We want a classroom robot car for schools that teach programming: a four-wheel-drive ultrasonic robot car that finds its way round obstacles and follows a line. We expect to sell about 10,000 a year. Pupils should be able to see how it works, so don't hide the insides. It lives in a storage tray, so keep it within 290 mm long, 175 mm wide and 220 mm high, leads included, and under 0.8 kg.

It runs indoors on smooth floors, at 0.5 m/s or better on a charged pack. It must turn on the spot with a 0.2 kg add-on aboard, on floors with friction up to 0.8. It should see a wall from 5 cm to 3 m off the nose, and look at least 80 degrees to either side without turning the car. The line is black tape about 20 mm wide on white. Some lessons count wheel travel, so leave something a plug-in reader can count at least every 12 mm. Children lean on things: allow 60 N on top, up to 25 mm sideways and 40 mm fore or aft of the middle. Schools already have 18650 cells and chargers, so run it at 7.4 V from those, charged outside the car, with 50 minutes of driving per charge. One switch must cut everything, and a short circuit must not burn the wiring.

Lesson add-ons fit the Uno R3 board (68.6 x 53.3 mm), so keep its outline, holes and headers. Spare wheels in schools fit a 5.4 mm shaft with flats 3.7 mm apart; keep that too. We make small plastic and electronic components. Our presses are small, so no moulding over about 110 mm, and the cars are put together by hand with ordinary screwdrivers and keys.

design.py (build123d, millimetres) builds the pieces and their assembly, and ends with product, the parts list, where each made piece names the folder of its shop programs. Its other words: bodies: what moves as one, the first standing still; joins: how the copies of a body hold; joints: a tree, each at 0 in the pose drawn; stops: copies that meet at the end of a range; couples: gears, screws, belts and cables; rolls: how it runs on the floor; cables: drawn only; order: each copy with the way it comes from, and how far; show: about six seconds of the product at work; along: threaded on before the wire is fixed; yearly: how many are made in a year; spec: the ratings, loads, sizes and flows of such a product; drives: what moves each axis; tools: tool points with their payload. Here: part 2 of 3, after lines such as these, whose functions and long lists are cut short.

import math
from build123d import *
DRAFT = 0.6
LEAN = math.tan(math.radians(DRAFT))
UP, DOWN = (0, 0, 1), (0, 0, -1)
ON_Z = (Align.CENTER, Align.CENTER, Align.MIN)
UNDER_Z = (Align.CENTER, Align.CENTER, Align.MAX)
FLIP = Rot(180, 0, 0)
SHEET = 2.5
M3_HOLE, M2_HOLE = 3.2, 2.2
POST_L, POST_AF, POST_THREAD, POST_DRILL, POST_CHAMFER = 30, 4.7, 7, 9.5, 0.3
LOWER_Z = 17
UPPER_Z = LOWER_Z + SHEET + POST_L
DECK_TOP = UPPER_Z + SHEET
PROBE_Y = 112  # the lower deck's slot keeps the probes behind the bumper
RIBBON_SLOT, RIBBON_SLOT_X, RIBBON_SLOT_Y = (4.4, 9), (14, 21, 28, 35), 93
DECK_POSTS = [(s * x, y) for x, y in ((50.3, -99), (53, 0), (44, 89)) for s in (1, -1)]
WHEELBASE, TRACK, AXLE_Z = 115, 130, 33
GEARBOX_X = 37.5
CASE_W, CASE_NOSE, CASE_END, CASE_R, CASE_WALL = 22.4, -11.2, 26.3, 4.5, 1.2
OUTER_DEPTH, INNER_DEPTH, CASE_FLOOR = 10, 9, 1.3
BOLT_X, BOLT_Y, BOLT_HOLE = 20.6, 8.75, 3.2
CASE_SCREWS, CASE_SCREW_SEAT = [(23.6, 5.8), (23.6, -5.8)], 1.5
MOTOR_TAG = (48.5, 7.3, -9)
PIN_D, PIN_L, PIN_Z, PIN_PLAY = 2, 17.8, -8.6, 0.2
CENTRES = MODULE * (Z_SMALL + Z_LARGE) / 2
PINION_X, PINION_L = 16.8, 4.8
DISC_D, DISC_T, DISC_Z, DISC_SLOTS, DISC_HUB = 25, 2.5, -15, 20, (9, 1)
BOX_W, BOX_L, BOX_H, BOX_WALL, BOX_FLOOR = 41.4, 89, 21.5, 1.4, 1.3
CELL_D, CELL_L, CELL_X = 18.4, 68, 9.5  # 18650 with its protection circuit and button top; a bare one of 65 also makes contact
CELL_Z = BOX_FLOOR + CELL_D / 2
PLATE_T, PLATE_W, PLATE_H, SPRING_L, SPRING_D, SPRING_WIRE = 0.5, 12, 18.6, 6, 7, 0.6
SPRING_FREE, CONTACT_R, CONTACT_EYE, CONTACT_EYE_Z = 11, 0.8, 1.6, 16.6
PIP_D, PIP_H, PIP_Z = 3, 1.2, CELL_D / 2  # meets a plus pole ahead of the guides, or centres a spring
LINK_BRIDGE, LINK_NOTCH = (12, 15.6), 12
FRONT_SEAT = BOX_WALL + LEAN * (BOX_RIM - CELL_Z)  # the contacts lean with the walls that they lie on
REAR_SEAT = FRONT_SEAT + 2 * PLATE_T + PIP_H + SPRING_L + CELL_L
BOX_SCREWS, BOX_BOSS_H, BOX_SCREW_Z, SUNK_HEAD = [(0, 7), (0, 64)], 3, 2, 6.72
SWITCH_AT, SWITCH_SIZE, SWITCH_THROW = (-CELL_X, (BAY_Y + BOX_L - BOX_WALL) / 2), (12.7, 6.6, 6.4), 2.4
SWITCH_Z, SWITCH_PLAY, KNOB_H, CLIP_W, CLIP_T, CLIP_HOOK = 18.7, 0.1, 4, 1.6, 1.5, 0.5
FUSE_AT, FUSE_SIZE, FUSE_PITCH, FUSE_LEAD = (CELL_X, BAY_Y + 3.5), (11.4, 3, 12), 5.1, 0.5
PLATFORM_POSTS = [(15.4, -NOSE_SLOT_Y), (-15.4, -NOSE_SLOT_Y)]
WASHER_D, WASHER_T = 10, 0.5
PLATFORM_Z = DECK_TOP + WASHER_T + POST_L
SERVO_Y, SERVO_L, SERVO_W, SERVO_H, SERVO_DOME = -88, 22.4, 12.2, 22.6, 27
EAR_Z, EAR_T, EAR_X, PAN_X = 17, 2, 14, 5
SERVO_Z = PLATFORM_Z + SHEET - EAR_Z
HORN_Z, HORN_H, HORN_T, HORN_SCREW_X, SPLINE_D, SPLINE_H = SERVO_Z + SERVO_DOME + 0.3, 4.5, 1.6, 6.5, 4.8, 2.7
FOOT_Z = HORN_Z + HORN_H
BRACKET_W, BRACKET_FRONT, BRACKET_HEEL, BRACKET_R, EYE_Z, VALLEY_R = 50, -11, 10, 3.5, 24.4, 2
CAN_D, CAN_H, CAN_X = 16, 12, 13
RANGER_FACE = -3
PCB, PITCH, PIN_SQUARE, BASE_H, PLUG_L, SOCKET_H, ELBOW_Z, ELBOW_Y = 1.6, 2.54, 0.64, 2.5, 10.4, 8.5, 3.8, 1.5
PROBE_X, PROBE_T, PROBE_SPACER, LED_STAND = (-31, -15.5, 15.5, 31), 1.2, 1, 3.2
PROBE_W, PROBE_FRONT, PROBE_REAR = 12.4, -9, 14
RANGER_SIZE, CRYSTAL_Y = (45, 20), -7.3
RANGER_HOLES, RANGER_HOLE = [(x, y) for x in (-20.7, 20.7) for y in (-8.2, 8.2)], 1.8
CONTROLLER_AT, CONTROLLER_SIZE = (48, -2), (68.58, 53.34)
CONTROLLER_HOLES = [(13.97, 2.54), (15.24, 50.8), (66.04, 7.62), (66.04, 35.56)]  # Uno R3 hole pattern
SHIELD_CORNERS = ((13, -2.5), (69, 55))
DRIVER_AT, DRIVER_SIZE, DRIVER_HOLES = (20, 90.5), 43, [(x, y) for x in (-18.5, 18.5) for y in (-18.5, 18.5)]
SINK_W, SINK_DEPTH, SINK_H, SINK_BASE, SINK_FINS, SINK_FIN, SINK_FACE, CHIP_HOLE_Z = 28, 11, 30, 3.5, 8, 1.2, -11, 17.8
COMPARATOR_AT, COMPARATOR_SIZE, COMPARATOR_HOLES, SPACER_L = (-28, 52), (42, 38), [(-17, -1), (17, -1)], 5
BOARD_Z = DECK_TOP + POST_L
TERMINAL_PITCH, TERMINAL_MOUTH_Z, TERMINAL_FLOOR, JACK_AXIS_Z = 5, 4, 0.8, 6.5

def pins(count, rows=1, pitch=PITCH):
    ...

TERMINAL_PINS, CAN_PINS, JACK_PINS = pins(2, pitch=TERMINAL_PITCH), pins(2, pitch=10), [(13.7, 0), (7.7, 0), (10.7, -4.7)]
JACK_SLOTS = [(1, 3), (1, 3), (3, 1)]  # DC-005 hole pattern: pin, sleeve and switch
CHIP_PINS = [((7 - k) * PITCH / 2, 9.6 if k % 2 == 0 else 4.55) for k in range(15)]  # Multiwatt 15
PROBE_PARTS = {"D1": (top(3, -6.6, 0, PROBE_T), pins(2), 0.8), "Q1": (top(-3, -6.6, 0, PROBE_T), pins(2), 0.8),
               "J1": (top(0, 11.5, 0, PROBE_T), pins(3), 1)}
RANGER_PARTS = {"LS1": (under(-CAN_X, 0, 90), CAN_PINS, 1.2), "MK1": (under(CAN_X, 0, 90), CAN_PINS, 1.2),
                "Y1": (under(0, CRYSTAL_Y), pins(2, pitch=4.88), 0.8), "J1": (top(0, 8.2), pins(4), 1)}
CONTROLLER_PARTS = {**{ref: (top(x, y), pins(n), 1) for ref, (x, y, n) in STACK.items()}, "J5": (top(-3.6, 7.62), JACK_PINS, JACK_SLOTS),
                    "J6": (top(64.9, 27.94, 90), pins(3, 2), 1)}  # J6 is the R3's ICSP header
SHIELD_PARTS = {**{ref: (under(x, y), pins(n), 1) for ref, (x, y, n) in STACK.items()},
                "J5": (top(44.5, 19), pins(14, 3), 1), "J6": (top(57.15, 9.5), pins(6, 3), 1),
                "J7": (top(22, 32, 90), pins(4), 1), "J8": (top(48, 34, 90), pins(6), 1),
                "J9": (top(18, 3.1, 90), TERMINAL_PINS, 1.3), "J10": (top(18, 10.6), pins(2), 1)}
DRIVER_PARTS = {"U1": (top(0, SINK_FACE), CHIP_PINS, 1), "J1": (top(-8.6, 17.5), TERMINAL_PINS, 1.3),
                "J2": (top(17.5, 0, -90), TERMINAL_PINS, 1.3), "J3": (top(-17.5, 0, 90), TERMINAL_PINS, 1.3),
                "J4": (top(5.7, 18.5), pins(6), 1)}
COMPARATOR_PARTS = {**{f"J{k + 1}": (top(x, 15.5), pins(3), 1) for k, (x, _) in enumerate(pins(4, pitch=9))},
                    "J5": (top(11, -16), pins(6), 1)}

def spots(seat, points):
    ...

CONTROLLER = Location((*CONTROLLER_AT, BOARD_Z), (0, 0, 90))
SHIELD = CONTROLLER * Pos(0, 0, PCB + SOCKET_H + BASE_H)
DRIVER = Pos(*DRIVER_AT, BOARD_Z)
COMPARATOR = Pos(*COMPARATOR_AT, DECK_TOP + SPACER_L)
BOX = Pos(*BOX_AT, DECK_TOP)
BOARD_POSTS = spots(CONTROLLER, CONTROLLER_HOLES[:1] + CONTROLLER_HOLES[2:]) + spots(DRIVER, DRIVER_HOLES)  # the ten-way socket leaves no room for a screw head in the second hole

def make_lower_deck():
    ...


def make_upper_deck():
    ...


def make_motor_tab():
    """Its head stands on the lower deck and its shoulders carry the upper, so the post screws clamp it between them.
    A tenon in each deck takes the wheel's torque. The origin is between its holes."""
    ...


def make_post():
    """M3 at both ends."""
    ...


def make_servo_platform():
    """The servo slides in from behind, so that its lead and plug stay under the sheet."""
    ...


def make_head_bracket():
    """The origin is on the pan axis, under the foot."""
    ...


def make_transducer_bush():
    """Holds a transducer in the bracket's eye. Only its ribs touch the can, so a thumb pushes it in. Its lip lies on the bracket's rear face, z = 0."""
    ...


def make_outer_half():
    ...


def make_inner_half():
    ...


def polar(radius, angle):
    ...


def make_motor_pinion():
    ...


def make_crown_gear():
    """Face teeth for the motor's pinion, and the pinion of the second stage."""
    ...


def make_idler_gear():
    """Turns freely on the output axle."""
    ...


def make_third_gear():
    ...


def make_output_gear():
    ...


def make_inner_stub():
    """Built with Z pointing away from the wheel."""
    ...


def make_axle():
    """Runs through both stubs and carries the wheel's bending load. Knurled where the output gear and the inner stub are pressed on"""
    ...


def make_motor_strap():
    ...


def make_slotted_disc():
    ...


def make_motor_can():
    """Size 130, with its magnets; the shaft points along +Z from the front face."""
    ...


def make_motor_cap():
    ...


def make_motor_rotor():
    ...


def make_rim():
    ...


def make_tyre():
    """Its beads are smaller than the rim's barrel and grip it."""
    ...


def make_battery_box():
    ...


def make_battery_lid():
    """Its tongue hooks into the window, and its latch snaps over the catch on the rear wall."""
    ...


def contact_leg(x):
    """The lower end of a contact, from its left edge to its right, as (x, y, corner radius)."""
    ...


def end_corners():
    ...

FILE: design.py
def link_corners():
    inner, outer, (low, high) = CELL_X - PLATE_W / 2, CELL_X + PLATE_W / 2, LINK_BRIDGE
    crown = [(outer, PLATE_H), (LINK_NOTCH / 2, PLATE_H), (LINK_NOTCH / 2, high)]
    crown += [(-x, y) for x, y in crown[::-1]]
    return [*contact_leg(-CELL_X), (-inner, low, CONTACT_R), (inner, low, CONTACT_R), *contact_leg(CELL_X), *[(x, y, CONTACT_R) for x, y in crown]]


def contact_plate(corners, pips):
    """A barbed blank with a pip embossed toward +Z at each x of pips."""
    with BuildPart() as plate:
        with BuildSketch() as outline:
            Polygon(*[(x, y) for x, y, _ in corners], align=None)
            fillet([outline.vertices().sort_by_distance((x, y, 0))[0] for x, y, r in corners if r], CONTACT_R)
        extrude(amount=PLATE_T)
        for z, mode in ((PLATE_T, Mode.ADD), (0, Mode.SUBTRACT)):
            with Locations([(x, PIP_Z, z) for x in pips]):
                Cone(PIP_D / 2 + PIP_H, PIP_D / 2, PIP_H, align=ON_Z, mode=mode)
    return plate.part


def make_link_contact():
    """Joins the two cells in series. Its bridge spans the guides, and the notch passes the lid's tongue"""
    return contact_plate(link_corners(), (-CELL_X, CELL_X))


def make_end_contact():
    """With an eye for its lead"""
    with BuildPart() as plate:
        add(contact_plate(end_corners(), (0,)))
        with Locations((0, CONTACT_EYE_Z, PLATE_T)):
            Hole(CONTACT_EYE / 2)
    return plate.part


def make_fuse():
    """Resettable fuse. Its first lead stands on the origin, which is level with the box's underside, and is bent to lie along the plus contact's back"""
    width, thickness, height = FUSE_SIZE
    level, radius = BOX_FLOOR + CONTACT_EYE_Z - 1, FUSE_LEAD / 2
    reach = FUSE_AT[1] - REAR_SEAT - LEAN * (level - CELL_Z) - radius
    with BuildPart() as fuse:
        with BuildSketch(Plane.XZ):
            with Locations((FUSE_PITCH / 2, level - 2)):
                RectangleRounded(width, height, 2, align=(Align.CENTER, Align.MAX))
        extrude(amount=thickness / 2, both=True)
        with Locations((FUSE_PITCH, 0, level + 1)):
            Cylinder(radius, 4, align=UNDER_Z)
        with BuildLine() as path:
            FilletPolyline((0, 0, level - 3), (0, 0, level), (0, -reach, level), (-FUSE_PITCH, -reach, level), radius=FUSE_LEAD)
        with BuildSketch(Plane.XY.offset(level - 3)):
            Circle(radius)
        sweep(path=path.line)
    return fuse.part


def tube(outside, inside, length):
    with BuildPart() as ring:
        Cylinder(outside / 2, length, align=ON_Z)
        Hole(inside / 2)
    return ring.part


def make_cell_spring():
    return tube(SPRING_D, SPRING_D - 2 * SPRING_WIRE, SPRING_L)


def make_cell():
    with BuildPart() as cell:
        Cylinder(CELL_D / 2, CELL_L - 1.2, align=ON_Z)
        chamfer(cell.edges().filter_by(GeomType.CIRCLE), 0.4)
        Cylinder(3.3, CELL_L, align=ON_Z)
    return cell.part


def make_switch_body():
    with BuildPart() as body:
        Box(*SWITCH_SIZE, align=UNDER_Z)
        with Locations((0, 0, -0.6)):
            Box(6 + SWITCH_THROW, 4.6, 2.1, align=UNDER_Z, mode=Mode.SUBTRACT)
        Box(3.4 + SWITCH_THROW, 3.2, 1, align=UNDER_Z, mode=Mode.SUBTRACT)
        with Locations((0, 0, -SWITCH_SIZE[2])), GridLocations(4, 0, 3, 1):
            Box(0.6, 1.4, 3.5, align=UNDER_Z)
    return body.part


def make_switch_knob():
    with BuildPart() as knob:
        with Locations((0, 0, -0.65)):
            Box(6, 4.5, 2, align=UNDER_Z)
            Box(3, 3, KNOB_H + 0.65, align=ON_Z)
    return knob.part


# ---------------------------------------------------------------- servo

def spline(grow=0):
    """20 teeth on 4.8, as on 9 g servos."""
    with BuildSketch() as star:
        Polygon(*[polar(SPLINE_D / 2 + grow - 0.25 * (k % 2), k * math.pi / 20) for k in range(40)], align=None)
    return star.sketch


def make_servo_case():
    with BuildPart() as case:
        with BuildSketch():
            RectangleRounded(SERVO_L, SERVO_W, 0.8)
        extrude(amount=SERVO_H)
        for seam in (4, EAR_Z - 0.6):
            with BuildSketch(Plane.XY.offset(seam)):
                Rectangle(SERVO_L + 1, SERVO_W + 1)
                RectangleRounded(SERVO_L - 0.4, SERVO_W - 0.4, 0.6, mode=Mode.SUBTRACT)
            extrude(amount=0.25, mode=Mode.SUBTRACT)
        with BuildSketch(Plane.XY.offset(EAR_Z)):
            RectangleRounded(2 * EAR_X + 4.4, SERVO_W, 1)
            with GridLocations(2 * EAR_X, 0, 2, 1):
                Circle(M2_HOLE / 2, mode=Mode.SUBTRACT)
        extrude(amount=EAR_T)
        with BuildSketch(Plane.XY.offset(SERVO_H)):
            with Locations((PAN_X, 0)):
                Circle(SERVO_W / 2 - 0.2)
            with Locations((1, 0)):
                SlotOverall(9, 5.6)
        extrude(amount=SERVO_DOME - SERVO_H)
        chamfer(case.edges().group_by(Axis.Z)[-1], 0.3)
        with Locations((PAN_X, 0, SERVO_DOME)):
            Cylinder(SPLINE_D / 2 + 0.05, 1, align=UNDER_Z, mode=Mode.SUBTRACT)
            with Locations((0, 0, -1)):
                Cylinder(5.05, 2.6, align=UNDER_Z, mode=Mode.SUBTRACT)
        with GridLocations(SERVO_L - 4, SERVO_W - 4, 2, 2):  # heads of the case screws in their seats
            Cylinder(1.3, 1, align=ON_Z, mode=Mode.SUBTRACT)
            Cylinder(1.05, 1, align=ON_Z)
            with PolarLocations(0, 2, angular_range=180):
                Box(1.4, 0.3, 0.5, align=ON_Z, mode=Mode.SUBTRACT)
        with Locations((SERVO_L / 2, 0, 4.6)):  # the lead's outlet
            Box(1.6, 4.6, 1.8, mode=Mode.SUBTRACT)
    return case.part


def make_servo_output():
    """The origin is under the horn."""
    with BuildPart() as output:
        with Locations((0, 0, -1.35)):
            Cylinder(5, 2.5, align=UNDER_Z)
            Cylinder(SPLINE_D / 2, 1.35, align=ON_Z)
        extrude(spline(), amount=SPLINE_H)
        Cylinder(0.8, SPLINE_H, align=ON_Z, mode=Mode.SUBTRACT)
        Cylinder(0.8, 2.5, align=UNDER_Z, mode=Mode.SUBTRACT)
    return output.part


def make_servo_horn():
    with BuildPart() as horn:
        Cylinder(3.4, HORN_H, align=ON_Z)
        with BuildSketch(Plane.XY.offset(HORN_H - HORN_T)):
            Polygon((-15.2, -2), (0, -3.2), (15.2, -2), (15.2, 2), (0, 3.2), (-15.2, 2), align=None)
            with GridLocations(30.4, 0, 2, 1):
                Circle(2)
            with GridLocations(2 * HORN_SCREW_X, 0, 2, 1):
                Circle(0.75, mode=Mode.SUBTRACT)
            with Locations([(s * (9 + 2 * k), 0) for k in range(4) for s in (1, -1)]):
                Circle(0.5, mode=Mode.SUBTRACT)
        extrude(amount=HORN_T)
        extrude(spline(-0.02), amount=SPLINE_H, mode=Mode.SUBTRACT)
        with Locations((0, 0, HORN_H)):
            CounterBoreHole(M2_HOLE / 2, 2.3, HORN_H - SPLINE_H - 1)
    return horn.part


# ---------------------------------------------------------------- boards and their parts

def bare_board(outline, parts, holes, thickness=PCB, hole=M3_HOLE):
    with BuildPart() as board:
        with BuildSketch():
            add(outline)
            for seat, points, drill in parts.values():
                if isinstance(drill, list):
                    for spot, (x, y) in zip(spots(seat, points), drill):
                        with Locations(spot):
                            SlotOverall(max(x, y), min(x, y), rotation=90 * (y > x), mode=Mode.SUBTRACT)
                else:
                    with Locations(spots(seat, points)):
                        Circle(drill / 2, mode=Mode.SUBTRACT)
            if holes:
                with Locations(holes):
                    Circle(hole / 2, mode=Mode.SUBTRACT)
        extrude(amount=thickness)
    return board.part


def card(low, high, radius=1):
    with BuildSketch() as outline:
        with Locations(low):
            RectangleRounded(high[0] - low[0], high[1] - low[1], radius, align=(Align.MIN, Align.MIN))
    return outline.sketch


def centred_card(width, height, radius=1):
    return card((-width / 2, -height / 2), (width / 2, height / 2), radius)


def make_probe_board():
    return bare_board(card((-PROBE_W / 2, PROBE_FRONT), (PROBE_W / 2, PROBE_REAR)), PROBE_PARTS, [(0, 0)], PROBE_T)


def make_ranging_board():
    return bare_board(centred_card(*RANGER_SIZE, 0.5), RANGER_PARTS, RANGER_HOLES, hole=RANGER_HOLE)


def make_controller_board():
    length, width = CONTROLLER_SIZE
    with BuildSketch() as outline:  # Uno R3 outline
        Polygon((0, 0), (length - PITCH, 0), (length - PITCH, PITCH), (length, 2 * PITCH), (length, 15 * PITCH), (length - PITCH, 16 * PITCH),
                (length - PITCH, width - 1.52), (length - PITCH - 1.52, width), (0, width), align=None)
    return bare_board(outline.sketch, CONTROLLER_PARTS, CONTROLLER_HOLES)


def make_shield_board():
    return bare_board(card(*SHIELD_CORNERS, 2), SHIELD_PARTS, [])


def make_driver_board():
    return bare_board(centred_card(DRIVER_SIZE, DRIVER_SIZE, 2), DRIVER_PARTS, DRIVER_HOLES)


def make_comparator_board():
    return bare_board(centred_card(*COMPARATOR_SIZE, 2), COMPARATOR_PARTS, COMPARATOR_HOLES)


def make_heat_sink():
    """About 15 K/W; the chip is screwed to it with thermal grease. Its base is the plane y = 0, and it stands on z = 0."""
    with BuildPart() as sink:
        with BuildSketch():
            Rectangle(SINK_W, SINK_BASE, align=(Align.CENTER, Align.MAX))
            with GridLocations((SINK_W - SINK_FIN) / (SINK_FINS - 1), 0, SINK_FINS, 1):
                Rectangle(SINK_FIN, SINK_DEPTH, align=(Align.CENTER, Align.MAX))
        extrude(amount=SINK_H)
        with Locations(Plane.XZ * Pos(0, CHIP_HOLE_Z)):
            Cylinder(1.25, SINK_BASE, align=ON_Z, mode=Mode.SUBTRACT)
    return sink.part


def make_bridge_chip():
    """L298N; the back of its tab is the plane y = 0."""
    with BuildPart() as chip:
        with BuildSketch(Plane.XZ) as tab:
            with Locations((0, 3.2)):
                Rectangle(20, 17.5, align=(Align.CENTER, Align.MIN))
            chamfer(tab.vertices().group_by(Axis.Y)[-1], 2)
            with Locations((0, CHIP_HOLE_Z)):
                Circle(1.6, mode=Mode.SUBTRACT)
        extrude(amount=-1.6)
        with Locations((0, 2.5, 3.2)):
            Box(20, 5, 10.7, align=ON_Z)
        for x, y in CHIP_PINS:
            with Locations((x, y, 3.7)):
                Box(0.7, 0.5, 6.5, align=UNDER_Z)
                Box(0.7, y - 3, 0.5, align=(Align.CENTER, Align.MAX, Align.MAX))
    return chip.part


def make_header(count, rows=1, tail=2.6):
    with BuildPart() as header:
        Box(count * PITCH - 0.04, rows * PITCH - 0.04, BASE_H, align=ON_Z)
        with Locations([(x, y, -tail) for x, y in pins(count, rows)]):
            Box(PIN_SQUARE, PIN_SQUARE, tail + BASE_H + 6, align=ON_Z)
    return header.part


def make_angle_header(count, tail):
    """Its pins point along +Y."""
    with BuildPart() as header:
        Box(count * PITCH - 0.04, PITCH, BASE_H, align=ON_Z)
        with Locations(pins(count)):
            with Locations((0, 0, -tail)):
                Box(PIN_SQUARE, PIN_SQUARE, tail + ELBOW_Z + PIN_SQUARE / 2, align=ON_Z)
            with Locations((0, 0, ELBOW_Z)):
                Box(PIN_SQUARE, ELBOW_Y + 6, PIN_SQUARE, align=(Align.CENTER, Align.MIN, Align.CENTER))
    return header.part


def make_socket(count):
    with BuildPart() as socket:
        Box(count * PITCH, PITCH, SOCKET_H, align=ON_Z)
        with Locations(pins(count)):
            Box(PIN_SQUARE, PIN_SQUARE, 2.6, align=UNDER_Z)
            with Locations((0, 0, SOCKET_H)):
                Box(PIN_SQUARE - 0.02, PIN_SQUARE - 0.02, 6.5, align=UNDER_Z, mode=Mode.SUBTRACT)
    return socket.part


def make_plug(count, length=PLUG_L):
    """Crimp housing on 2.54 pitch, its mouth on z = 0."""
    with BuildPart() as plug:
        Box(count * PITCH - 0.04, PITCH - 0.04, length, align=ON_Z)
        with Locations(pins(count)):
            Box(PIN_SQUARE - 0.02, PIN_SQUARE - 0.02, 6.5, align=ON_Z, mode=Mode.SUBTRACT)
            if length == PLUG_L:
                with Locations((0, 0, length)):  # wire entries
                    Box(1.7, 1.7, 2, align=UNDER_Z, mode=Mode.SUBTRACT)
                with Locations((0, PITCH / 2, 3), (0, -PITCH / 2, 3)):  # latch windows
                    Box(1.5, 0.9, 2, mode=Mode.SUBTRACT)
        with Locations(pins(count - 1, 2)):  # seams between the ways
            Box(0.25, 0.5, length, align=ON_Z, mode=Mode.SUBTRACT)
    return plug.part


def make_terminal():
    """Two-way screw terminal; its mouths face +Y."""
    with BuildPart() as block:
        with BuildSketch(Plane.YZ):
            Polygon((-3.8, 0), (3.8, 0), (3.8, 6.5), (2.6, 10), (-2.6, 10), (-3.8, 6.5), align=None)
        extrude(amount=TERMINAL_PITCH + 0.1, both=True)
        with Locations(TERMINAL_PINS):
            Cylinder(0.55, TERMINAL_FLOOR, align=ON_Z, mode=Mode.SUBTRACT)
            with Locations((0, 0, TERMINAL_FLOOR)):
                Cylinder(1.8, 10, align=ON_Z, mode=Mode.SUBTRACT)
            with Locations((0, 1, TERMINAL_FLOOR)):
                Box(3.6, 5.6, 6 - TERMINAL_FLOOR, align=ON_Z, mode=Mode.SUBTRACT)
    return block.part


def make_terminal_clamp():
    with BuildPart() as clamp:
        with Locations((0, 0.6, TERMINAL_FLOOR)):
            Box(3.6, 4.8, 6 - TERMINAL_FLOOR, align=ON_Z)
        with Locations((0, 0, TERMINAL_FLOOR)):
            Cylinder(1.75, 9.2 - TERMINAL_FLOOR, align=ON_Z)
            Cylinder(0.55, 2.8 + TERMINAL_FLOOR, align=UNDER_Z)
        with Locations((0, 1.5, TERMINAL_MOUTH_Z)):
            Box(2.8, 4, 2.4, mode=Mode.SUBTRACT)
        with Locations((0, 0, 9.2)):
            Box(4, 0.6, 1.4, mode=Mode.SUBTRACT)
    return clamp.part


def make_jack():
    """5.5 x 2.1 barrel jack; its mouth is the plane x = 0."""
    with BuildPart() as jack:
        with BuildSketch(Plane.YZ):
            Rectangle(9, JACK_AXIS_Z, align=(Align.CENTER, Align.MIN))
            with Locations((0, JACK_AXIS_Z)):
                Circle(4)
        extrude(amount=14.4)
        Box(3.5, 9, 10.8, align=(Align.MIN, Align.CENTER, Align.MIN))
        with Locations(Plane.YZ * Pos(0, JACK_AXIS_Z)):
            Cylinder(2.74, 10, align=ON_Z, mode=Mode.SUBTRACT)
        for spot, (x, y) in zip(JACK_PINS, JACK_SLOTS):  # flat lugs
            with Locations(spot):
                Box(x - 0.5, y - 0.5, 2.8, align=UNDER_Z)
        with Locations((*JACK_PINS[2], 0)):  # the switch's lug runs down the side
            Box(2.5, 0.5, 4, align=ON_Z)
    return jack.part


def make_power_plug():
    """The barrel points along -Z from the grip's face."""
    with BuildPart() as plug:
        with BuildSketch(Plane.XZ):
            Polygon((1.05, -9.5), (2.75, -9.5), (2.75, 0), (4.6, 0), (6.2, 14), (6.2, 28), (5.4, 30), (3.6, 30), (3.6, 27), (0, 27), (0, -1), (1.05, -1), align=None)
        revolve(axis=Axis.Z)
        with PolarLocations(6.6, 10), Locations((0, 0, 22)):  # flutes of the grip
            Cylinder(0.9, 16, mode=Mode.SUBTRACT)
    return plug.part


def make_lamp():
    """5 mm infrared emitter or receiver on its leads; the board's face is z = 0."""
    with BuildPart() as lamp:
        with Locations((0, 0, LED_STAND)):
            Cylinder(2.9, 1, align=ON_Z)
            Cylinder(2.5, 8.6, align=ON_Z)
            fillet(lamp.edges().group_by(Axis.Z)[-1], 2.4)
            with Locations(pins(2)):
                Box(0.5, 0.5, LED_STAND + PROBE_T + 0.6, align=UNDER_Z)
    return lamp.part


def make_transducer_can():
    with BuildPart() as can:
        Cylinder(CAN_D / 2, CAN_H, align=ON_Z)
        fillet(can.edges().group_by(Axis.Z)[-1], 0.7)
        with Locations((0, 0, CAN_H)):
            Cylinder(6.5, 7, align=UNDER_Z, mode=Mode.SUBTRACT)
        with Locations((0, 0, CAN_H - 7)):  # radiating cone on the piezo disc
            Cone(0.8, 3.8, 4.5, align=ON_Z)
            with Locations((0, 0, 2)):
                Cone(0.1, 3.4, 2.5, align=ON_Z, mode=Mode.SUBTRACT)
        with Locations(CAN_PINS):
            Cylinder(0.5, 2.6, align=UNDER_Z)
    return can.part


def make_transducer_mesh():
    with BuildPart() as mesh:
        with BuildSketch(Plane.XY.offset(CAN_H - 1)):
            Circle(6.5)
            with Locations([p for p in pins(11, 11, 1) if math.hypot(*p) < 5.2]):
                Rectangle(0.8, 0.8, mode=Mode.SUBTRACT)
        extrude(amount=0.3)
        with BuildSketch(Plane.XY.offset(CAN_H - 1)):
            Circle(6.5)
            Circle(5.8, mode=Mode.SUBTRACT)
        extrude(amount=-6)
    return mesh.part


def make_crystal():
    with BuildPart() as crystal:
        with BuildSketch():
            SlotOverall(11, 4.6)
        extrude(amount=0.6)
        with BuildSketch():
            SlotOverall(10.2, 3.8)
        extrude(amount=3.5)
        fillet(crystal.edges().group_by(Axis.Z)[-1], 0.5)
        with Locations(RANGER_PARTS["Y1"][1]):
            Cylinder(0.25, 2.4, align=UNDER_Z)
    return crystal.part


# ---------------------------------------------------------------- fasteners

def make_screw(d, length, head_d, head_h, point=0.0):
    """Pan head with a cross recess; with a point, it cuts its own thread."""
    with BuildPart() as screw:
        Cylinder(head_d / 2, head_h, align=ON_Z)
        fillet(screw.edges().group_by(Axis.Z)[-1], head_h * 0.75)
        Cylinder(d / 2, length - point, align=UNDER_Z)
        if point:
            with Locations((0, 0, -length)):
                Cone(d / 10, d / 2, point, align=ON_Z)
        with Locations((0, 0, head_h)), PolarLocations(0, 2, angular_range=180):
            Box(d, d / 4, head_h, mode=Mode.SUBTRACT)
    return screw.part


def make_tapping_screw(d, length):
    return make_screw(d, length, 1.9 * d, 0.83 * d, 0.8 * d)


def make_button_screw(length):
    """ISO 7380, M3."""
    radius, height = 2.85, 1.65
    with BuildPart() as screw:
        with BuildSketch(Plane.XZ):
            with BuildLine():
                Polyline((1.3, height), (0, height), (0, -length), (1.5, -length), (1.5, 0), (radius, 0), (radius, 0.35))
                RadiusArc((radius, 0.35), (1.3, height), -3.2)
            make_face()
        revolve(axis=Axis.Z)
        with BuildSketch(Plane.XY.offset(height)):
            RegularPolygon(1, 6, major_radius=False)
        extrude(amount=-1.1, mode=Mode.SUBTRACT)
    return screw.part


def make_countersunk_screw(length):
    with BuildPart() as screw:
        Cone(1.5, SUNK_HEAD / 2, SUNK_HEAD / 2 - 1.5, align=UNDER_Z)
        Cylinder(1.5, length, align=UNDER_Z)
        with BuildSketch():
            RegularPolygon(1, 6, major_radius=False)
        extrude(amount=-1.1, mode=Mode.SUBTRACT)
    return screw.part


def make_nut(d, flats, height):
    with BuildPart() as nut:
        with BuildSketch():
            RegularPolygon(flats / 2, 6, major_radius=False, rotation=30)
            Circle(d / 2, mode=Mode.SUBTRACT)
        extrude(amount=height)
    return nut.part


def make_dowel():
    with BuildPart() as dowel:
        Cylinder(PIN_D / 2, PIN_L, align=ON_Z)
        chamfer(dowel.edges().filter_by(GeomType.CIRCLE), 0.2)
    return dowel.part


# ---------------------------------------------------------------- where things stand

CORNERS = {"front left": (1, -1), "front right": (-1, -1), "rear left": (1, 1), "rear right": (-1, 1)}
GEARBOXES = [Plane((sx * GEARBOX_X, sy * WHEELBASE / 2, AXLE_Z), x_dir=(0, -sy, 0), z_dir=(sx, 0, 0)).location for sx, sy in CORNERS.values()]
MOTOR = Plane((CASE_END, 0, 0), x_dir=(0, -1, 0), z_dir=(-1, 0, 0)).location
PINION = Plane((PINION_X + PINION_L, 0, 0), x_dir=DOWN, z_dir=(-1, 0, 0)).location
WHEEL = Pos(0, 0, TRACK / 2 - GEARBOX_X)
TABS = [Plane((sx * x, sy * (WHEELBASE / 2 - BOLT_X), AXLE_Z), x_dir=(0, sx, 0), z_dir=(sx, 0, 0)).location
        for sx, sy in CORNERS.values() for x in (GEARBOX_X - INNER_DEPTH - SHEET, GEARBOX_X + OUTER_DEPTH)]
BOLTS = [g * Pos(BOLT_X, y) for g in GEARBOXES for y in (BOLT_Y, -BOLT_Y)]
PROBES = [Location((x, -PROBE_Y, LOWER_Z - PROBE_SPACER), (0, 180, 0)) for x in PROBE_X]
HEAD = Pos(PAN_X, SERVO_Y, FOOT_Z)
RANGER = HEAD * Plane((0, RANGER_FACE, EYE_Z), x_dir=(-1, 0, 0), z_dir=(0, 1, 0)).location
SWITCH = BOX * Pos(*SWITCH_AT, SWITCH_Z)
POST_FEET = [(x, y, LOWER_Z + SHEET) for x, y in DECK_POSTS] + [(x, y, DECK_TOP + WASHER_T) for x, y in PLATFORM_POSTS] + [(x, y, DECK_TOP) for x, y in BOARD_POSTS]
UPRIGHT, FLAT = Pos(0, 0, BASE_H), Location((0, ELBOW_Y, ELBOW_Z), (-90, 0, 0))  # a plug on a straight and on an angled header
TERMINALS = [SHIELD * SHIELD_PARTS["J9"][0]] + [DRIVER * DRIVER_PARTS[ref][0] for ref in ("J1", "J2", "J3")]
DIGITAL = SHIELD * SHIELD_PARTS["J5"][0]  # D13 to D0 along X; ground, 5 V and signal along Y
PLUGS_3 = [p * PROBE_PARTS["J1"][0] * FLAT for p in PROBES] + [COMPARATOR * COMPARATOR_PARTS[f"J{k}"][0] * FLAT for k in (1, 2, 3, 4)]
PLUGS_3.append(DIGITAL * Location((-5.5 * PITCH, 0, 0), (0, 0, 90)) * UPRIGHT)
PLUGS_4 = [RANGER * RANGER_PARTS["J1"][0] * FLAT, SHIELD * SHIELD_PARTS["J7"][0] * UPRIGHT]
HEADERS_6 = [COMPARATOR * COMPARATOR_PARTS["J5"][0], SHIELD * SHIELD_PARTS["J8"][0], DRIVER * DRIVER_PARTS["J4"][0]]
PLUGS_6 = [h * UPRIGHT for h in HEADERS_6] + [DIGITAL * Pos(-2 * PITCH, PITCH) * UPRIGHT]
POWER_PLUG = CONTROLLER * CONTROLLER_PARTS["J5"][0] * Location((0, 0, JACK_AXIS_Z), (0, -90, 0))
ALONG_BOX, AGAINST_BOX, CONTACT_LEAN = Rot(-90, 0, 0), Rot(90, 0, 0), Rot(90 - DRAFT, 0, 0) * Pos(0, -PIP_Z)

if __name__ == "__main__":
    tab, post, tyre, rim, disc, strap = make_motor_tab(), make_post(), make_tyre(), make_rim(), make_slotted_disc(), make_motor_strap()
    inner_half, outer_half, axle, dowel, inner_stub = make_inner_half(), make_outer_half(), make_axle(), make_dowel(), make_inner_stub()
    pinion, crown, idler, third, output = make_motor_pinion(), make_crown_gear(), make_idler_gear(), make_third_gear(), make_output_gear()
    can, cap, rotor, lamp, probe = make_motor_can(), make_motor_cap(), make_motor_rotor(), make_lamp(), make_probe_board()
    m3 = {length: make_screw(3, length, 5.6, 2.4) for length in (6, 8, 12)}
    m3_nut, m2_nut, m2_screw, sunk = make_nut(3, 5.5, 2.4), make_nut(2, 4, 1.6), make_screw(2, 8, 4, 1.6), make_countersunk_screw(8)
    case_screw, short_screw, wafer, bolt = make_tapping_screw(1.7, 12), make_tapping_screw(2, 6.5), make_screw(3, 8, 7, 1), make_button_screw(30)
    washer, probe_spacer, spacer = tube(WASHER_D, M3_HOLE, WASHER_T), tube(6, M3_HOLE, PROBE_SPACER), tube(6, M3_HOLE, SPACER_L)
    cell, spring, end_contact, bush = make_cell(), make_cell_spring(), make_end_contact(), make_transducer_bush()
    plug, header, socket = ({n: make(n) for n in counts} for make, counts in ((make_plug, (3, 4, 6)), (make_header, (2, 4, 6, 8, 10)), (make_socket, (6, 8, 10))))
    angle_header, terminal, clamp, eye, mesh = make_angle_header(3, 1.9), make_terminal(), make_terminal_clamp(), make_transducer_can(), make_transducer_mesh()
    assembly = Compound(children=[
        Location((0, 0, LOWER_Z)) * make_lower_deck(),  # Lower deck-1
        Location((0, 0, UPPER_Z)) * make_upper_deck(),  # Upper deck-1
        *[Pos(foot) * post for foot in POST_FEET],  # Post
        *[Pos(x, y, LOWER_Z) * FLIP * m3[8] for x, y in DECK_POSTS],  # Post screw
        *[Pos(x, y, UPPER_Z) * FLIP * m3[8] for x, y in PLATFORM_POSTS + BOARD_POSTS],  # Post screw
        *[Pos(x, y, DECK_TOP) * m3[8] for x, y in DECK_POSTS],  # Post screw
        *[Pos(x, y, PLATFORM_Z + SHEET + WASHER_T) * wafer for x, y in PLATFORM_POSTS],  # Platform screw
        *[Pos(x, y, BOARD_Z + PCB) * m3[6] for x, y in BOARD_POSTS],  # Board screw
        *[Pos(x, y, z) * washer for z in (DECK_TOP, PLATFORM_Z + SHEET) for x, y in PLATFORM_POSTS],  # Washer
        *[place * tab for place in TABS],  # Motor tab
        *[b * Pos(0, 0, OUTER_DEPTH + SHEET) * bolt for b in BOLTS],  # Motor bolt
        *[b * Pos(0, 0, -INNER_DEPTH - SHEET) * FLIP * m3_nut for b in BOLTS],  # Motor nut
        *[g * FLIP * inner_half for g in GEARBOXES],  # Inner half
        *[g * outer_half for g in GEARBOXES],  # Outer half
        *[g * Pos(x, y, CASE_SCREW_SEAT - INNER_DEPTH) * FLIP * case_screw for g in GEARBOXES for x, y in CASE_SCREWS],  # Case screw
        *[g * Pos(CENTRES, 0, PIN_Z) * dowel for g in GEARBOXES],  # Gear pin
        *[g * MOTOR * can for g in GEARBOXES],  # Motor can
        *[g * MOTOR * cap for g in GEARBOXES],  # Motor cap
        *[g * MOTOR * rotor for g in GEARBOXES],  # Motor rotor
        *[g * strap for g in GEARBOXES],  # Motor strap
        *[g * PINION * pinion for g in GEARBOXES],  # Motor pinion
        *[g * Pos(CENTRES, 0) * crown for g in GEARBOXES],  # Crown gear
        *[g * idler for g in GEARBOXES],  # Idler gear
        *[g * Pos(CENTRES, 0) * third for g in GEARBOXES],  # Third gear
        *[g * output for g in GEARBOXES],  # Output gear
        *[g * axle for g in GEARBOXES],  # Axle
        *[g * FLIP * inner_stub for g in GEARBOXES],  # Inner stub
        *[g * Pos(0, 0, DISC_Z) * disc for g in GEARBOXES],  # Slotted disc
        *[g * WHEEL * rim for g in GEARBOXES],  # Rim
        *[g * WHEEL * tyre for g in GEARBOXES],  # Tyre
        *[p * probe for p in PROBES],  # Probe board
        *[p * PROBE_PARTS["D1"][0] * lamp for p in PROBES],  # Emitter
        *[p * PROBE_PARTS["Q1"][0] * lamp for p in PROBES],  # Receiver

        *[p * PROBE_PARTS["J1"][0] * angle_header for p in PROBES],  # Probe header
        *[p * FLIP * probe_spacer for p in PROBES],  # Probe spacer
        *[p * Pos(0, 0, -PROBE_SPACER - SHEET) * FLIP * m3[8] for p in PROBES],  # Probe screw
        *[p * Pos(0, 0, PROBE_T) * m3_nut for p in PROBES],  # Probe nut
        BOX * make_battery_box(),  # Battery box-1
        BOX * make_battery_lid(),  # Battery lid-1
        *[BOX * Pos(x, y, BOX_SCREW_Z) * sunk for x, y in BOX_SCREWS],  # Box screw
        *[BOX * Pos(x, y, -SHEET) * FLIP * m3_nut for x, y in BOX_SCREWS],  # Box nut
        BOX * Location((0, FRONT_SEAT, CELL_Z), (0, 0, 180)) * CONTACT_LEAN * make_link_contact(),  # Link contact-1
        *[BOX * Pos(x, REAR_SEAT, CELL_Z) * CONTACT_LEAN * end_contact for x in (CELL_X, -CELL_X)],  # End contact
        BOX * Pos(CELL_X, FRONT_SEAT + PLATE_T, CELL_Z) * ALONG_BOX * spring,  # Cell spring-1
        BOX * Pos(-CELL_X, REAR_SEAT - PLATE_T, CELL_Z) * AGAINST_BOX * spring,  # Cell spring-2
        BOX * Pos(CELL_X, FRONT_SEAT + PLATE_T + SPRING_L, CELL_Z) * ALONG_BOX * cell,  # Cell-1
        BOX * Pos(-CELL_X, REAR_SEAT - PLATE_T - SPRING_L, CELL_Z) * AGAINST_BOX * cell,  # Cell-2
        BOX * Pos(FUSE_AT) * make_fuse(),  # Fuse-1
        SWITCH * make_switch_body(),  # Switch body-1
        SWITCH * Pos(SWITCH_THROW / 2, 0) * make_switch_knob(),  # Switch knob-1
        COMPARATOR * make_comparator_board(),  # Comparator board-1
        *[COMPARATOR * COMPARATOR_PARTS[f"J{k}"][0] * angle_header for k in (1, 2, 3, 4)],  # Probe header
        *[COMPARATOR * Pos(x, y) * FLIP * spacer for x, y in COMPARATOR_HOLES],  # Comparator spacer
        *[COMPARATOR * Pos(x, y, PCB) * m3[12] for x, y in COMPARATOR_HOLES],  # Comparator screw
        *[COMPARATOR * Pos(x, y, -SPACER_L - SHEET) * FLIP * m3_nut for x, y in COMPARATOR_HOLES],  # Comparator nut
        DRIVER * make_driver_board(),  # Driver board-1
        DRIVER * DRIVER_PARTS["U1"][0] * make_bridge_chip(),  # Bridge chip-1
        DRIVER * DRIVER_PARTS["U1"][0] * make_heat_sink(),  # Heat sink-1
        DRIVER * DRIVER_PARTS["U1"][0] * Pos(0, 1.6, CHIP_HOLE_Z) * ALONG_BOX * make_screw(2.5, 6, 5, 2.1),  # Sink screw-1
        CONTROLLER * make_controller_board(),  # Controller board-1
        CONTROLLER * CONTROLLER_PARTS["J2"][0] * socket[10],  # Ten way socket-1
        *[CONTROLLER * CONTROLLER_PARTS[ref][0] * socket[8] for ref in ("J1", "J3")],  # Long socket
        CONTROLLER * CONTROLLER_PARTS["J4"][0] * socket[6],  # Short socket-1
        CONTROLLER * CONTROLLER_PARTS["J6"][0] * make_header(3, 2),  # ICSP header-1
        CONTROLLER * CONTROLLER_PARTS["J5"][0] * make_jack(),  # Power jack-1
        POWER_PLUG * make_power_plug(),  # Power plug-1
        SHIELD * make_shield_board(),  # Shield board-1
        SHIELD * SHIELD_PARTS["J2"][0] * header[10],  # Ten pin header-1
        *[SHIELD * SHIELD_PARTS[ref][0] * header[8] for ref in ("J1", "J3")],  # Eight pin header
        *[place * header[6] for place in HEADERS_6 + [SHIELD * SHIELD_PARTS["J4"][0]]],  # Six pin header
        DIGITAL * make_header(14, 3),  # Digital header-1
        SHIELD * SHIELD_PARTS["J6"][0] * make_header(6, 3),  # Analogue header-1
        SHIELD * SHIELD_PARTS["J7"][0] * header[4],  # Four pin header-1
        SHIELD * SHIELD_PARTS["J10"][0] * header[2],  # Jumper header-1
        SHIELD * SHIELD_PARTS["J10"][0] * UPRIGHT * make_plug(2, 6.8),  # Jumper-1
        *[t * terminal for t in TERMINALS],  # Terminal
        *[t * Pos(*p) * clamp for t in TERMINALS for p in TERMINAL_PINS],  # Terminal clamp
        *[place * plug[3] for place in PLUGS_3],  # Three way plug
        *[place * plug[4] for place in PLUGS_4],  # Four way plug
        *[place * plug[6] for place in PLUGS_6],  # Six way plug
        Location((0, 0, PLATFORM_Z)) * make_servo_platform(),  # Servo platform-1
        Location((0, SERVO_Y, SERVO_Z)) * make_servo_case(),  # Servo case-1
        *[Pos(x, SERVO_Y, PLATFORM_Z + SHEET + EAR_T) * m2_screw for x in (EAR_X, -EAR_X)],  # Servo screw
        *[Pos(x, SERVO_Y, PLATFORM_Z) * FLIP * m2_nut for x in (EAR_X, -EAR_X)],  # Servo nut
        Location((PAN_X, SERVO_Y, HORN_Z)) * make_servo_output(),  # Servo output-1
        Location((PAN_X, SERVO_Y, HORN_Z)) * make_servo_horn(),  # Servo horn-1
        Location((PAN_X, SERVO_Y, HORN_Z + SPLINE_H + 1)) * make_tapping_screw(2, 5),  # Horn screw-1
        HEAD * make_head_bracket(),  # Head bracket-1
        *[HEAD * Pos(x, 0, SHEET) * short_screw for x in (HORN_SCREW_X, -HORN_SCREW_X)],  # Bracket screw
        *[HEAD * Pos(x, BRACKET_FRONT + SHEET, EYE_Z) * AGAINST_BOX * bush for x in (CAN_X, -CAN_X)],  # Transducer bush
        RANGER * make_ranging_board(),  # Ranging board-1
        *[RANGER * RANGER_PARTS[ref][0] * eye for ref in ("LS1", "MK1")],  # Transducer can
        *[RANGER * RANGER_PARTS[ref][0] * mesh for ref in ("LS1", "MK1")],  # Transducer mesh
        RANGER * RANGER_PARTS["Y1"][0] * make_crystal(),  # Crystal-1
        RANGER * RANGER_PARTS["J1"][0] * make_angle_header(4, 2.4),  # Ranger header-1
    ])


# ---------------------------------------------------------------- wiring

def wire(colour, d, points, on_head=0):
    """One lead through these points; the first on_head of them move with the head."""
    points = [Vector(p) for p in points]
    legs = [(b - a).normalized() for a, b in zip(points, points[1:])]
    ways = [legs[0], *[(a + b).normalized() for a, b in zip(legs, legs[1:])], legs[-1]]
    return {"d": d, "finish": f"{colour} plastic",
            "through": [["head" if k < on_head else "frame", [round(v, 2) for v in p], [round(v, 3) for v in way]] for k, (p, way) in enumerate(zip(points, ways))]}


def ribbon(colours, start, via, end, d=1.3, pitches=(PITCH, PITCH), on_head=0):
    """Leads side by side from one plug or terminal to another. At both ends Z is the way out and X the row of pins."""
    ends = [Plane(start), Plane(end)]
    path = [ends[0].origin, ends[0].origin + ends[0].z_dir * 3, *map(Vector, via), ends[1].origin + ends[1].z_dir * 3, ends[1].origin]
    ways = [ends[0].z_dir, ends[0].z_dir, *[((b - a).normalized() + (c - b).normalized()).normalized() for a, b, c in zip(path[1:], path[2:], path[3:-1])], -ends[1].z_dir, -ends[1].z_dir]
    across = [ends[0].x_dir]
    for way in ways[1:]:
        across.append((across[-1] - way * across[-1].dot(way)).normalized())
    twist = math.atan2(across[-1].cross(ends[1].x_dir).dot(ways[-1]), across[-1].dot(ends[1].x_dir))
    turns = [0, *[twist * k / (len(via) + 1) for k in range(len(via) + 2)], twist]
    gaps = [pitches[0]] * 2 + [d] * len(via) + [pitches[1]] * 2
    steps = [(a * math.cos(t) + way.cross(a) * math.sin(t)) * gap for a, way, t, gap in zip(across, ways, turns, gaps)]
    return [wire(colour, d, [p + step * (k - (len(colours) - 1) / 2) for p, step in zip(path, steps)], on_head) for k, colour in enumerate(colours)]


def in_box(*points):
    return [(BOX * Pos(p)).position for p in points]


RED, BLACK, BROWN, ORANGE, YELLOW, GREEN, BLUE, PURPLE, GREY, WHITE = "#c81e24", "#1c1c1e", "#7a4a3a", "#f08030", "#f0d030", "#20a070", "#2858b8", "#6a3fa0", "#a8a8ac", "#eeeeee"
BACK = Pos(0, 0, PLUG_L)
MOUTHS = [t * Location((0, 3, TERMINAL_MOUTH_Z), (-90, 0, 0)) for t in TERMINALS]
MOTOR_TAGS = [g * Plane((MOTOR_TAG[0], 0, MOTOR_TAG[2]), x_dir=(0, 1, 0), z_dir=DOWN).location for g in GEARBOXES]
SERVO_OUTLET = Plane((SERVO_L / 2 - 0.8, SERVO_Y, SERVO_Z + 4.6), x_dir=(0, 1, 0), z_dir=(1, 0, 0)).location
PLUG_END = POWER_PLUG * Pos(0, 0, 28)
PROBE_LEADS = [
    ((YELLOW, GREEN, BLUE), [(-27, -75, 10), (-17, -73, 9), (-7, -82, 10), (1, -91, 16), (5, -92, 23), (13, -88, 29), (17, -77, 37), (10, -50, 40), (-5, -20, 40), (-10, 40, 42)]),
    ((ORANGE, YELLOW, GREEN), [(-14.5, -75, 8), (-7.5, -67.5, 6), (0.5, -75, 6), (1.5, -87, 7), (2, -96, 14), (5, -98, 23), (13, -97, 34), (17, -88, 43), (12, -60, 44), (2, -20, 44), (-6, 40, 38)]),
    ((GREY, PURPLE, BLUE), [(14, -75, 8), (7, -72, 4.5), (0, -81, 6), (-2, -92, 13), (-3, -97, 21), (-8, -95, 33), (-8, -84, 43), (-7, -55, 45), (-10, -10, 44), (-12, 40, 38)]),
    ((BROWN, BLACK, WHITE), [(29, -75, 8), (19, -71, 4), (6, -80, 8), (-2, -89, 15), (-6, -92, 24), (-15, -88, 35), (-14, -70, 40), (-13, -35, 40), (-13, 5, 40), (-14, 45, 34)])]
LEFT_MOTOR_WAY = [(4, 75, 36), (5, 92, 44), (5, 94, 53), (19, 92, 60), (36, 90, 65), (48, 90, 75), (50, 90.5, 85)]
RIGHT_MOTOR_WAY = [(-2, 75, 33), (-3, 94, 42), (-4, 97, 53), (-8, 94, 66), (-11, 91, 77), (-10, 90.5, 85)]

# Rails: the cells give 7.4 V (8.4 V full), 4 A at most, through a resettable fuse at the plus contact and the box's switch, which stops everything.
# The fuse holds 2.5 A and cuts off a short circuit with any cells; their own protection also stops a deep discharge. They are charged outside the car.
# The supply reaches the barrel plug, and from there the driver's terminal J1. The controller's switching regulator gives 5 V to the shield, servo,
# rangefinder, comparator and probes: 0.35 A while the head scans, 0.8 A with the servo stalled. The driver's own gives 5 V to its logic.
# Left motors: driver J2. Right motors: driver J3; each channel gives 1 A without a pause and 1.7 A into stalled motors. Driver inputs: shield D11 to D6.
# Servo: shield D12. Rangefinder: shield J7 (A0, A1). Probes: comparator J1 to J4, whose J5 goes to shield J8 (A2 to A5).
CABLES = [
    *ribbon((WHITE, GREY, BLACK, BROWN), PLUGS_4[0] * BACK, [(4, -84, 155), (11, -80, 165), (6, -74, 177), (-1, -65, 188), (-1, -53, 182), (2, -43, 162), (8, -25, 141), (15, 2, 127), (16, 17, 121)],
            PLUGS_4[1] * BACK, on_head=3),
    *ribbon((BROWN, RED, YELLOW), SERVO_OUTLET, [(22, -83, 73), (30, -70, 76), (36, -57, 86), (38, -48, 95), (35, -36, 98), (31, -24, 90), (30, -20, 75), (22, -18, 62), (11, -16, 66), (5, -17, 83),
                                                 (8, -12, 101), (17, 6, 116), (24, 18, 123), (29, 27, 120)], PLUGS_3[8] * BACK, d=1.2, pitches=(1.2, PITCH)),
    *ribbon((WHITE, ORANGE, YELLOW, GREEN, BLUE, PURPLE), PLUGS_6[0] * BACK, [(-14, 37, 86), (-12, 38, 98), (-8, 40, 110), (-5, 42, 122), (4, 45, 129), (12, 46, 124)], PLUGS_6[1] * BACK),
    *ribbon((BROWN, RED, ORANGE, YELLOW, GREEN, BLUE), PLUGS_6[3] * BACK, [(26, 42, 122), (25, 58, 127), (24, 82, 124), (25, 103, 113)], PLUGS_6[2] * BACK),
    *[lead for k, (colours, via) in enumerate(PROBE_LEADS) for x in [-RIBBON_SLOT_X[3 - k]] for lead in
      ribbon(colours, PLUGS_3[k] * BACK, [*via, (x / 2 - 2, 75, 38), (x + 2, 91, 42), (x, 95, 51), (x, 92, 59)], PLUGS_3[4 + k] * BACK)],
    *[lead for tags, (sx, sy) in zip(MOTOR_TAGS, CORNERS.values()) for lead in
      ribbon((RED, BLACK), tags, [(sx * 17, sy * 9, 33 + sy * 2), (sx * 8, 14 + sy * 8, 31 + sy * 2), *[(x, y + sy * 1.5, z) for x, y, z in (LEFT_MOTOR_WAY if sx > 0 else RIGHT_MOTOR_WAY)]],
             MOUTHS[2 if sx > 0 else 3], d=1.2, pitches=(2 * MOTOR_TAG[1], TERMINAL_PITCH))],
    *ribbon((RED, BLACK), PLUG_END * Location((0, -1.5, 0), (0, 0, 180)), [(38, -43, 88), (27, -44, 87), (14, -28, 79), (9, 10, 75), (7, 60, 74), (9, 108, 73), (10, 120, 75), (11, 124, 82), (11.4, 120, 87.4)], MOUTHS[1], d=1.5, pitches=(2, TERMINAL_PITCH)),
    wire(RED, 1.2, in_box((FUSE_AT[0] + FUSE_PITCH, FUSE_AT[1], 17.4), (13.4, 84.6, 17.2), (10.5, 85.6, 16), (6.5, 85, 14.6), (3.6, 82.6, 13.2), (0.6, 80.8, 11.4), (-2.2, 80.6, 10.2), (-4.4, 81.6, 9.8),
                          (SWITCH_AT[0] + 4, SWITCH_AT[1], 9.8))),
    wire(RED, 1.5, [*in_box((*SWITCH_AT, 9.4), (-8.4, 83, 6.2), (-5.4, 81.6, 4.4), (-2.2, 80.6, 4.6), (1, 81.6, 6.6), (2, 83.8, 10.2), (1.9, 84.6, 14), (1.8, 85.6, 17.4), (1.8, 87.4, 18.8), (1.8, 90, 19)),
                    (-19.5, 14.5, 75), (-18, 14, 82), (-16, 8, 88), (-10, -15, 93), (12, -40, 93), (30, -50, 91), (39, -45, 91), (PLUG_END * Pos(1, 1.5, 3)).position, (PLUG_END * Pos(1, 1.5)).position]),
    wire(BLACK, 1.5, [*in_box((-CELL_X, REAR_SEAT, 17.9), (-7, 78.8, 17.6), (-3.4, 79, 17.6), (-0.6, 80.8, 18.2), (0.2, 84, 18.8), (0.2, 87, 18.9), (0.2, 90, 19)),
                      (-21.5, 16, 75), (-20, 16, 84), (-16, 9, 92), (-9, -15, 98), (12, -40, 98), (31, -50, 94), (40, -46, 92), (PLUG_END * Pos(-1, 1.5, 3)).position, (PLUG_END * Pos(-1, 1.5)).position]),
]


# ---------------------------------------------------------------- the product

def names(piece, *numbers):
    return [f"{piece}-{n}" for n in numbers]


def put(copies, way=None, travel=20):
    step = {"put": [copies] if isinstance(copies, str) else copies}
    return step if way is None else {**step, "from": list(way), "travel": travel}


def group(name, first, *steps):
    return {"group": name, "steps": [put(first), *steps]}


def made(material, finish, **more):
    return {"material": material, "finish": finish, **more}


def bought(name, finish=None, grams=None, **more):
    return {"bought": name, **({"finish": finish} if finish else {}), **({"grams": grams} if grams else {}), **more}


def tapped(d, pitch, start, end):
    return {"male": False, "d": d, "pitch": pitch, "from": list(start), "to": list(end)}


YELLOW_ABS, BLACK_ABS, NATURAL, BLACK_PART = ("ABS", "#f5d616 plastic"), ("ABS", "#2a2b2e plastic"), "#f2f0e8 plastic", "#1e1e20 plastic"
MOTOR_NAME, SERVO_NAME, SWITCH_NAME = "brushed DC motor size 130, 3 to 9 V, 9100 rpm at 6 V, 1 A stalled, knurled shaft", "9 g micro servo TS90A, 4.8 to 6 V, 0.13 N m", "slide switch SS-12D10, 30 V 5 A"
TRANSDUCER_NAME, TERMINAL_NAME = "ultrasonic transducer 40 kHz, 16 mm", "screw terminal KF301, 2 ways at 5 mm, 16 A"
MADE = {
    "Lower deck": made("acrylic", "clear"), "Upper deck": made("acrylic", "clear"), "Motor tab": made("acrylic", "clear"),
    "Servo platform": made("acrylic", "clear"), "Head bracket": made("acrylic", "clear"), "Transducer bush": made("silicone", "#e6e8e8 rubber"),
    "Post": made("brass C360", "brass", threads=[tapped(3, 0.5, (0, 0, 0), (0, 0, POST_THREAD)), tapped(3, 0.5, (0, 0, POST_L), (0, 0, POST_L - POST_THREAD))]),
    "Inner half": made("ABS", "clear"), "Outer half": made("ABS", "clear"), "Rim": made(*YELLOW_ABS), "Tyre": made("rubber NR", "black rubber"),
    "Motor pinion": made("PA6", NATURAL), "Crown gear": made("acetal (POM)", NATURAL), "Idler gear": made("PA6", NATURAL),
    "Third gear": made("acetal (POM)", NATURAL), "Output gear": made("PA6", NATURAL), "Inner stub": made("PA6", NATURAL),
    "Axle": made("bolt steel 23MnB4", "nickel"), "Motor strap": made("PP", "#e6e8e8 plastic", flexible=True), "Slotted disc": made(*BLACK_ABS),
    "Battery box": made(*BLACK_ABS), "Battery lid": made(*BLACK_ABS),
    "Link contact": made("steel DC01", "nickel"), "End contact": made("steel DC01", "nickel"), "Cell spring": made("spring steel", "nickel"),
    "Probe board": made("FR4", "#c83a3a plastic"), "Comparator board": made("FR4", "#c83a3a plastic"), "Driver board": made("FR4", "#c83a3a plastic"),
    "Controller board": made("FR4", "#1f5f9f plastic"), "Shield board": made("FR4", "#1f5f9f plastic"), "Ranging board": made("FR4", "#1f6fa8 plastic"),
    "Heat sink": made("aluminium 6063-T6", "black anodised aluminium", threads=[tapped(2.5, 0.45, (0, 0, CHIP_HOLE_Z), (0, -SINK_BASE, CHIP_HOLE_Z))]),
}
BOUGHT = {
    # Motor bolts and probe screws carry a polyamide locking patch, which their standard names leave out
    "Post screw": bought("ISO7045 M3x8"), "Board screw": bought("ISO7045 M3x6"), "Motor bolt": bought("ISO7380 M3x30", "zinc steel"), "Probe screw": bought("ISO7045 M3x8"),
    "Comparator screw": bought("ISO7045 M3x12"), "Sink screw": bought("ISO7045 M2.5x6"), "Servo screw": bought("ISO7045 M2x8"), "Box screw": bought("ISO10642 M3x8"),
    "Platform screw": bought("wafer head screw M3 x 8", "zinc steel", material="cold-heading steel C10C", threads=[{**tapped(3, 0.5, (0, 0, 0), (0, 0, -8)), "male": True}]),
    "Case screw": bought("TAPPING 1.7x12"), "Bracket screw": bought("TAPPING 2x6.5"), "Horn screw": bought("TAPPING 2x5"),
    **{f"{where} nut": bought("ISO4032 M3") for where in ("Motor", "Probe", "Box", "Comparator")}, "Servo nut": bought("ISO4032 M2"),
    "Gear pin": bought("needle roller DIN 5402, 2 x 17.8", "steel", material="bearing steel 100Cr6"), "Cell": bought("protected lithium-ion cell 18650, button top, 3.7 V, 2600 mAh, 5 A", "#3f7fc0 plastic", 47),
    "Washer": bought("wide washer 3.2 x 10 x 0.5", "zinc steel", material="steel DC01"),
    "Probe spacer": bought("nylon spacer 3.2 x 6 x 1", NATURAL, material="PA6"), "Comparator spacer": bought("nylon spacer 3.2 x 6 x 5", NATURAL, material="PA6"),
    "Motor can": bought(MOTOR_NAME, "zinc steel", 10), "Motor cap": bought(MOTOR_NAME, BLACK_PART, 1.5), "Motor rotor": bought(MOTOR_NAME, "steel", 5.5),
    "Servo case": bought(SERVO_NAME, "#1c48c8 plastic", 8.5), "Servo output": bought(SERVO_NAME, NATURAL, 0.5, material="acetal (POM)"),
    "Servo horn": bought("double-arm horn, 20 teeth on 4.8", "#f4f4f4 plastic", 0.4, material="PA6"),
    "Switch body": bought(SWITCH_NAME, "zinc steel", 1.2), "Switch knob": bought(SWITCH_NAME, BLACK_PART, 0.1),
    "Fuse": bought("resettable fuse PTC, radial leads, holds 2.5 A, trips at 5 A, 30 V", "#d8a828 plastic", 0.6),
    "Emitter": bought("infrared LED 5 mm, 940 nm, 20 mA, 0.03 W", "clear", 0.3), "Receiver": bought("phototransistor 5 mm, 940 nm", "#141416 plastic", 0.3),
    "Transducer can": bought(TRANSDUCER_NAME, "aluminium", 1.8), "Transducer mesh": bought(TRANSDUCER_NAME, BLACK_PART, 0.2),
    "Crystal": bought("crystal HC-49S, 8 MHz", "nickel", 0.5), "Bridge chip": bought("L298N dual H-bridge, Multiwatt 15, 2 A a channel", BLACK_PART, 5),
    "Terminal": bought(TERMINAL_NAME, "#2f6fe0 plastic", 0.6), "Terminal clamp": bought(TERMINAL_NAME, "nickel", 0.6),
    "Power jack": bought("barrel jack DC-005 for 5.5 x 2.1, 2 A", BLACK_PART, 1.5), "Power plug": bought("barrel plug 5.5 x 2.1 with screw clamps, 5 A", BLACK_PART, 4),
    "Probe header": bought("angled pin header 1 x 3", "#e8d020 plastic", 0.25), "Ranger header": bought("angled pin header 1 x 4", BLACK_PART, 0.3),
    "Jumper header": bought("pin header 1 x 2", BLACK_PART, 0.15), "Four pin header": bought("pin header 1 x 4", BLACK_PART, 0.3),
    "Six pin header": bought("pin header 1 x 6", BLACK_PART, 0.4), "Eight pin header": bought("pin header 1 x 8", BLACK_PART, 0.55),
    "Ten pin header": bought("pin header 1 x 10", BLACK_PART, 0.7), "ICSP header": bought("pin header 2 x 3", BLACK_PART, 0.4),
    "Digital header": bought("pin header 3 x 14", BLACK_PART, 2.8), "Analogue header": bought("pin header 3 x 6", BLACK_PART, 1.2),
    "Long socket": bought("pin socket 1 x 8", BLACK_PART, 0.7), "Short socket": bought("pin socket 1 x 6", BLACK_PART, 0.55),
    "Ten way socket": bought("pin socket 1 x 10", BLACK_PART, 0.85),
    "Jumper": bought("jumper cap 2.54", "#e8d020 plastic", 0.1),
    "Three way plug": bought("crimp plug 1 x 3", BLACK_PART, 0.4), "Four way plug": bought("crimp plug 1 x 4", BLACK_PART, 0.5), "Six way plug": bought("crimp plug 1 x 6", BLACK_PART, 0.8),
}

bodies = {"frame": [], "switch": ["Switch knob-1"],
          "head": ["Servo output-1", "Servo horn-1", "Horn screw-1", "Head bracket-1", "Ranging board-1", "Crystal-1", "Ranger header-1", "Four way plug-1",
                   *names("Bracket screw", 1, 2), *names("Transducer bush", 1, 2), *names("Transducer can", 1, 2), *names("Transducer mesh", 1, 2)]}
joints = [{"name": "pan", "type": "hinge", "on": "frame", "moves": "head", "at": [PAN_X, SERVO_Y, HORN_Z], "axis": UP, "range": [-90, 90]},
          {"name": "power", "type": "slide", "on": "frame", "moves": "switch", "at": list(SWITCH.position), "axis": [1, 0, 0], "range": [-SWITCH_THROW, 0],
           "holds_by": ["Switch knob-1", "Switch body-1"]}]
drives = [{"joint": "pan", "by": ["Servo case-1", "Servo output-1"], "rated": 0.06, "peak": 0.13, "speed": 500}]
couples, joins, order = [], [], []
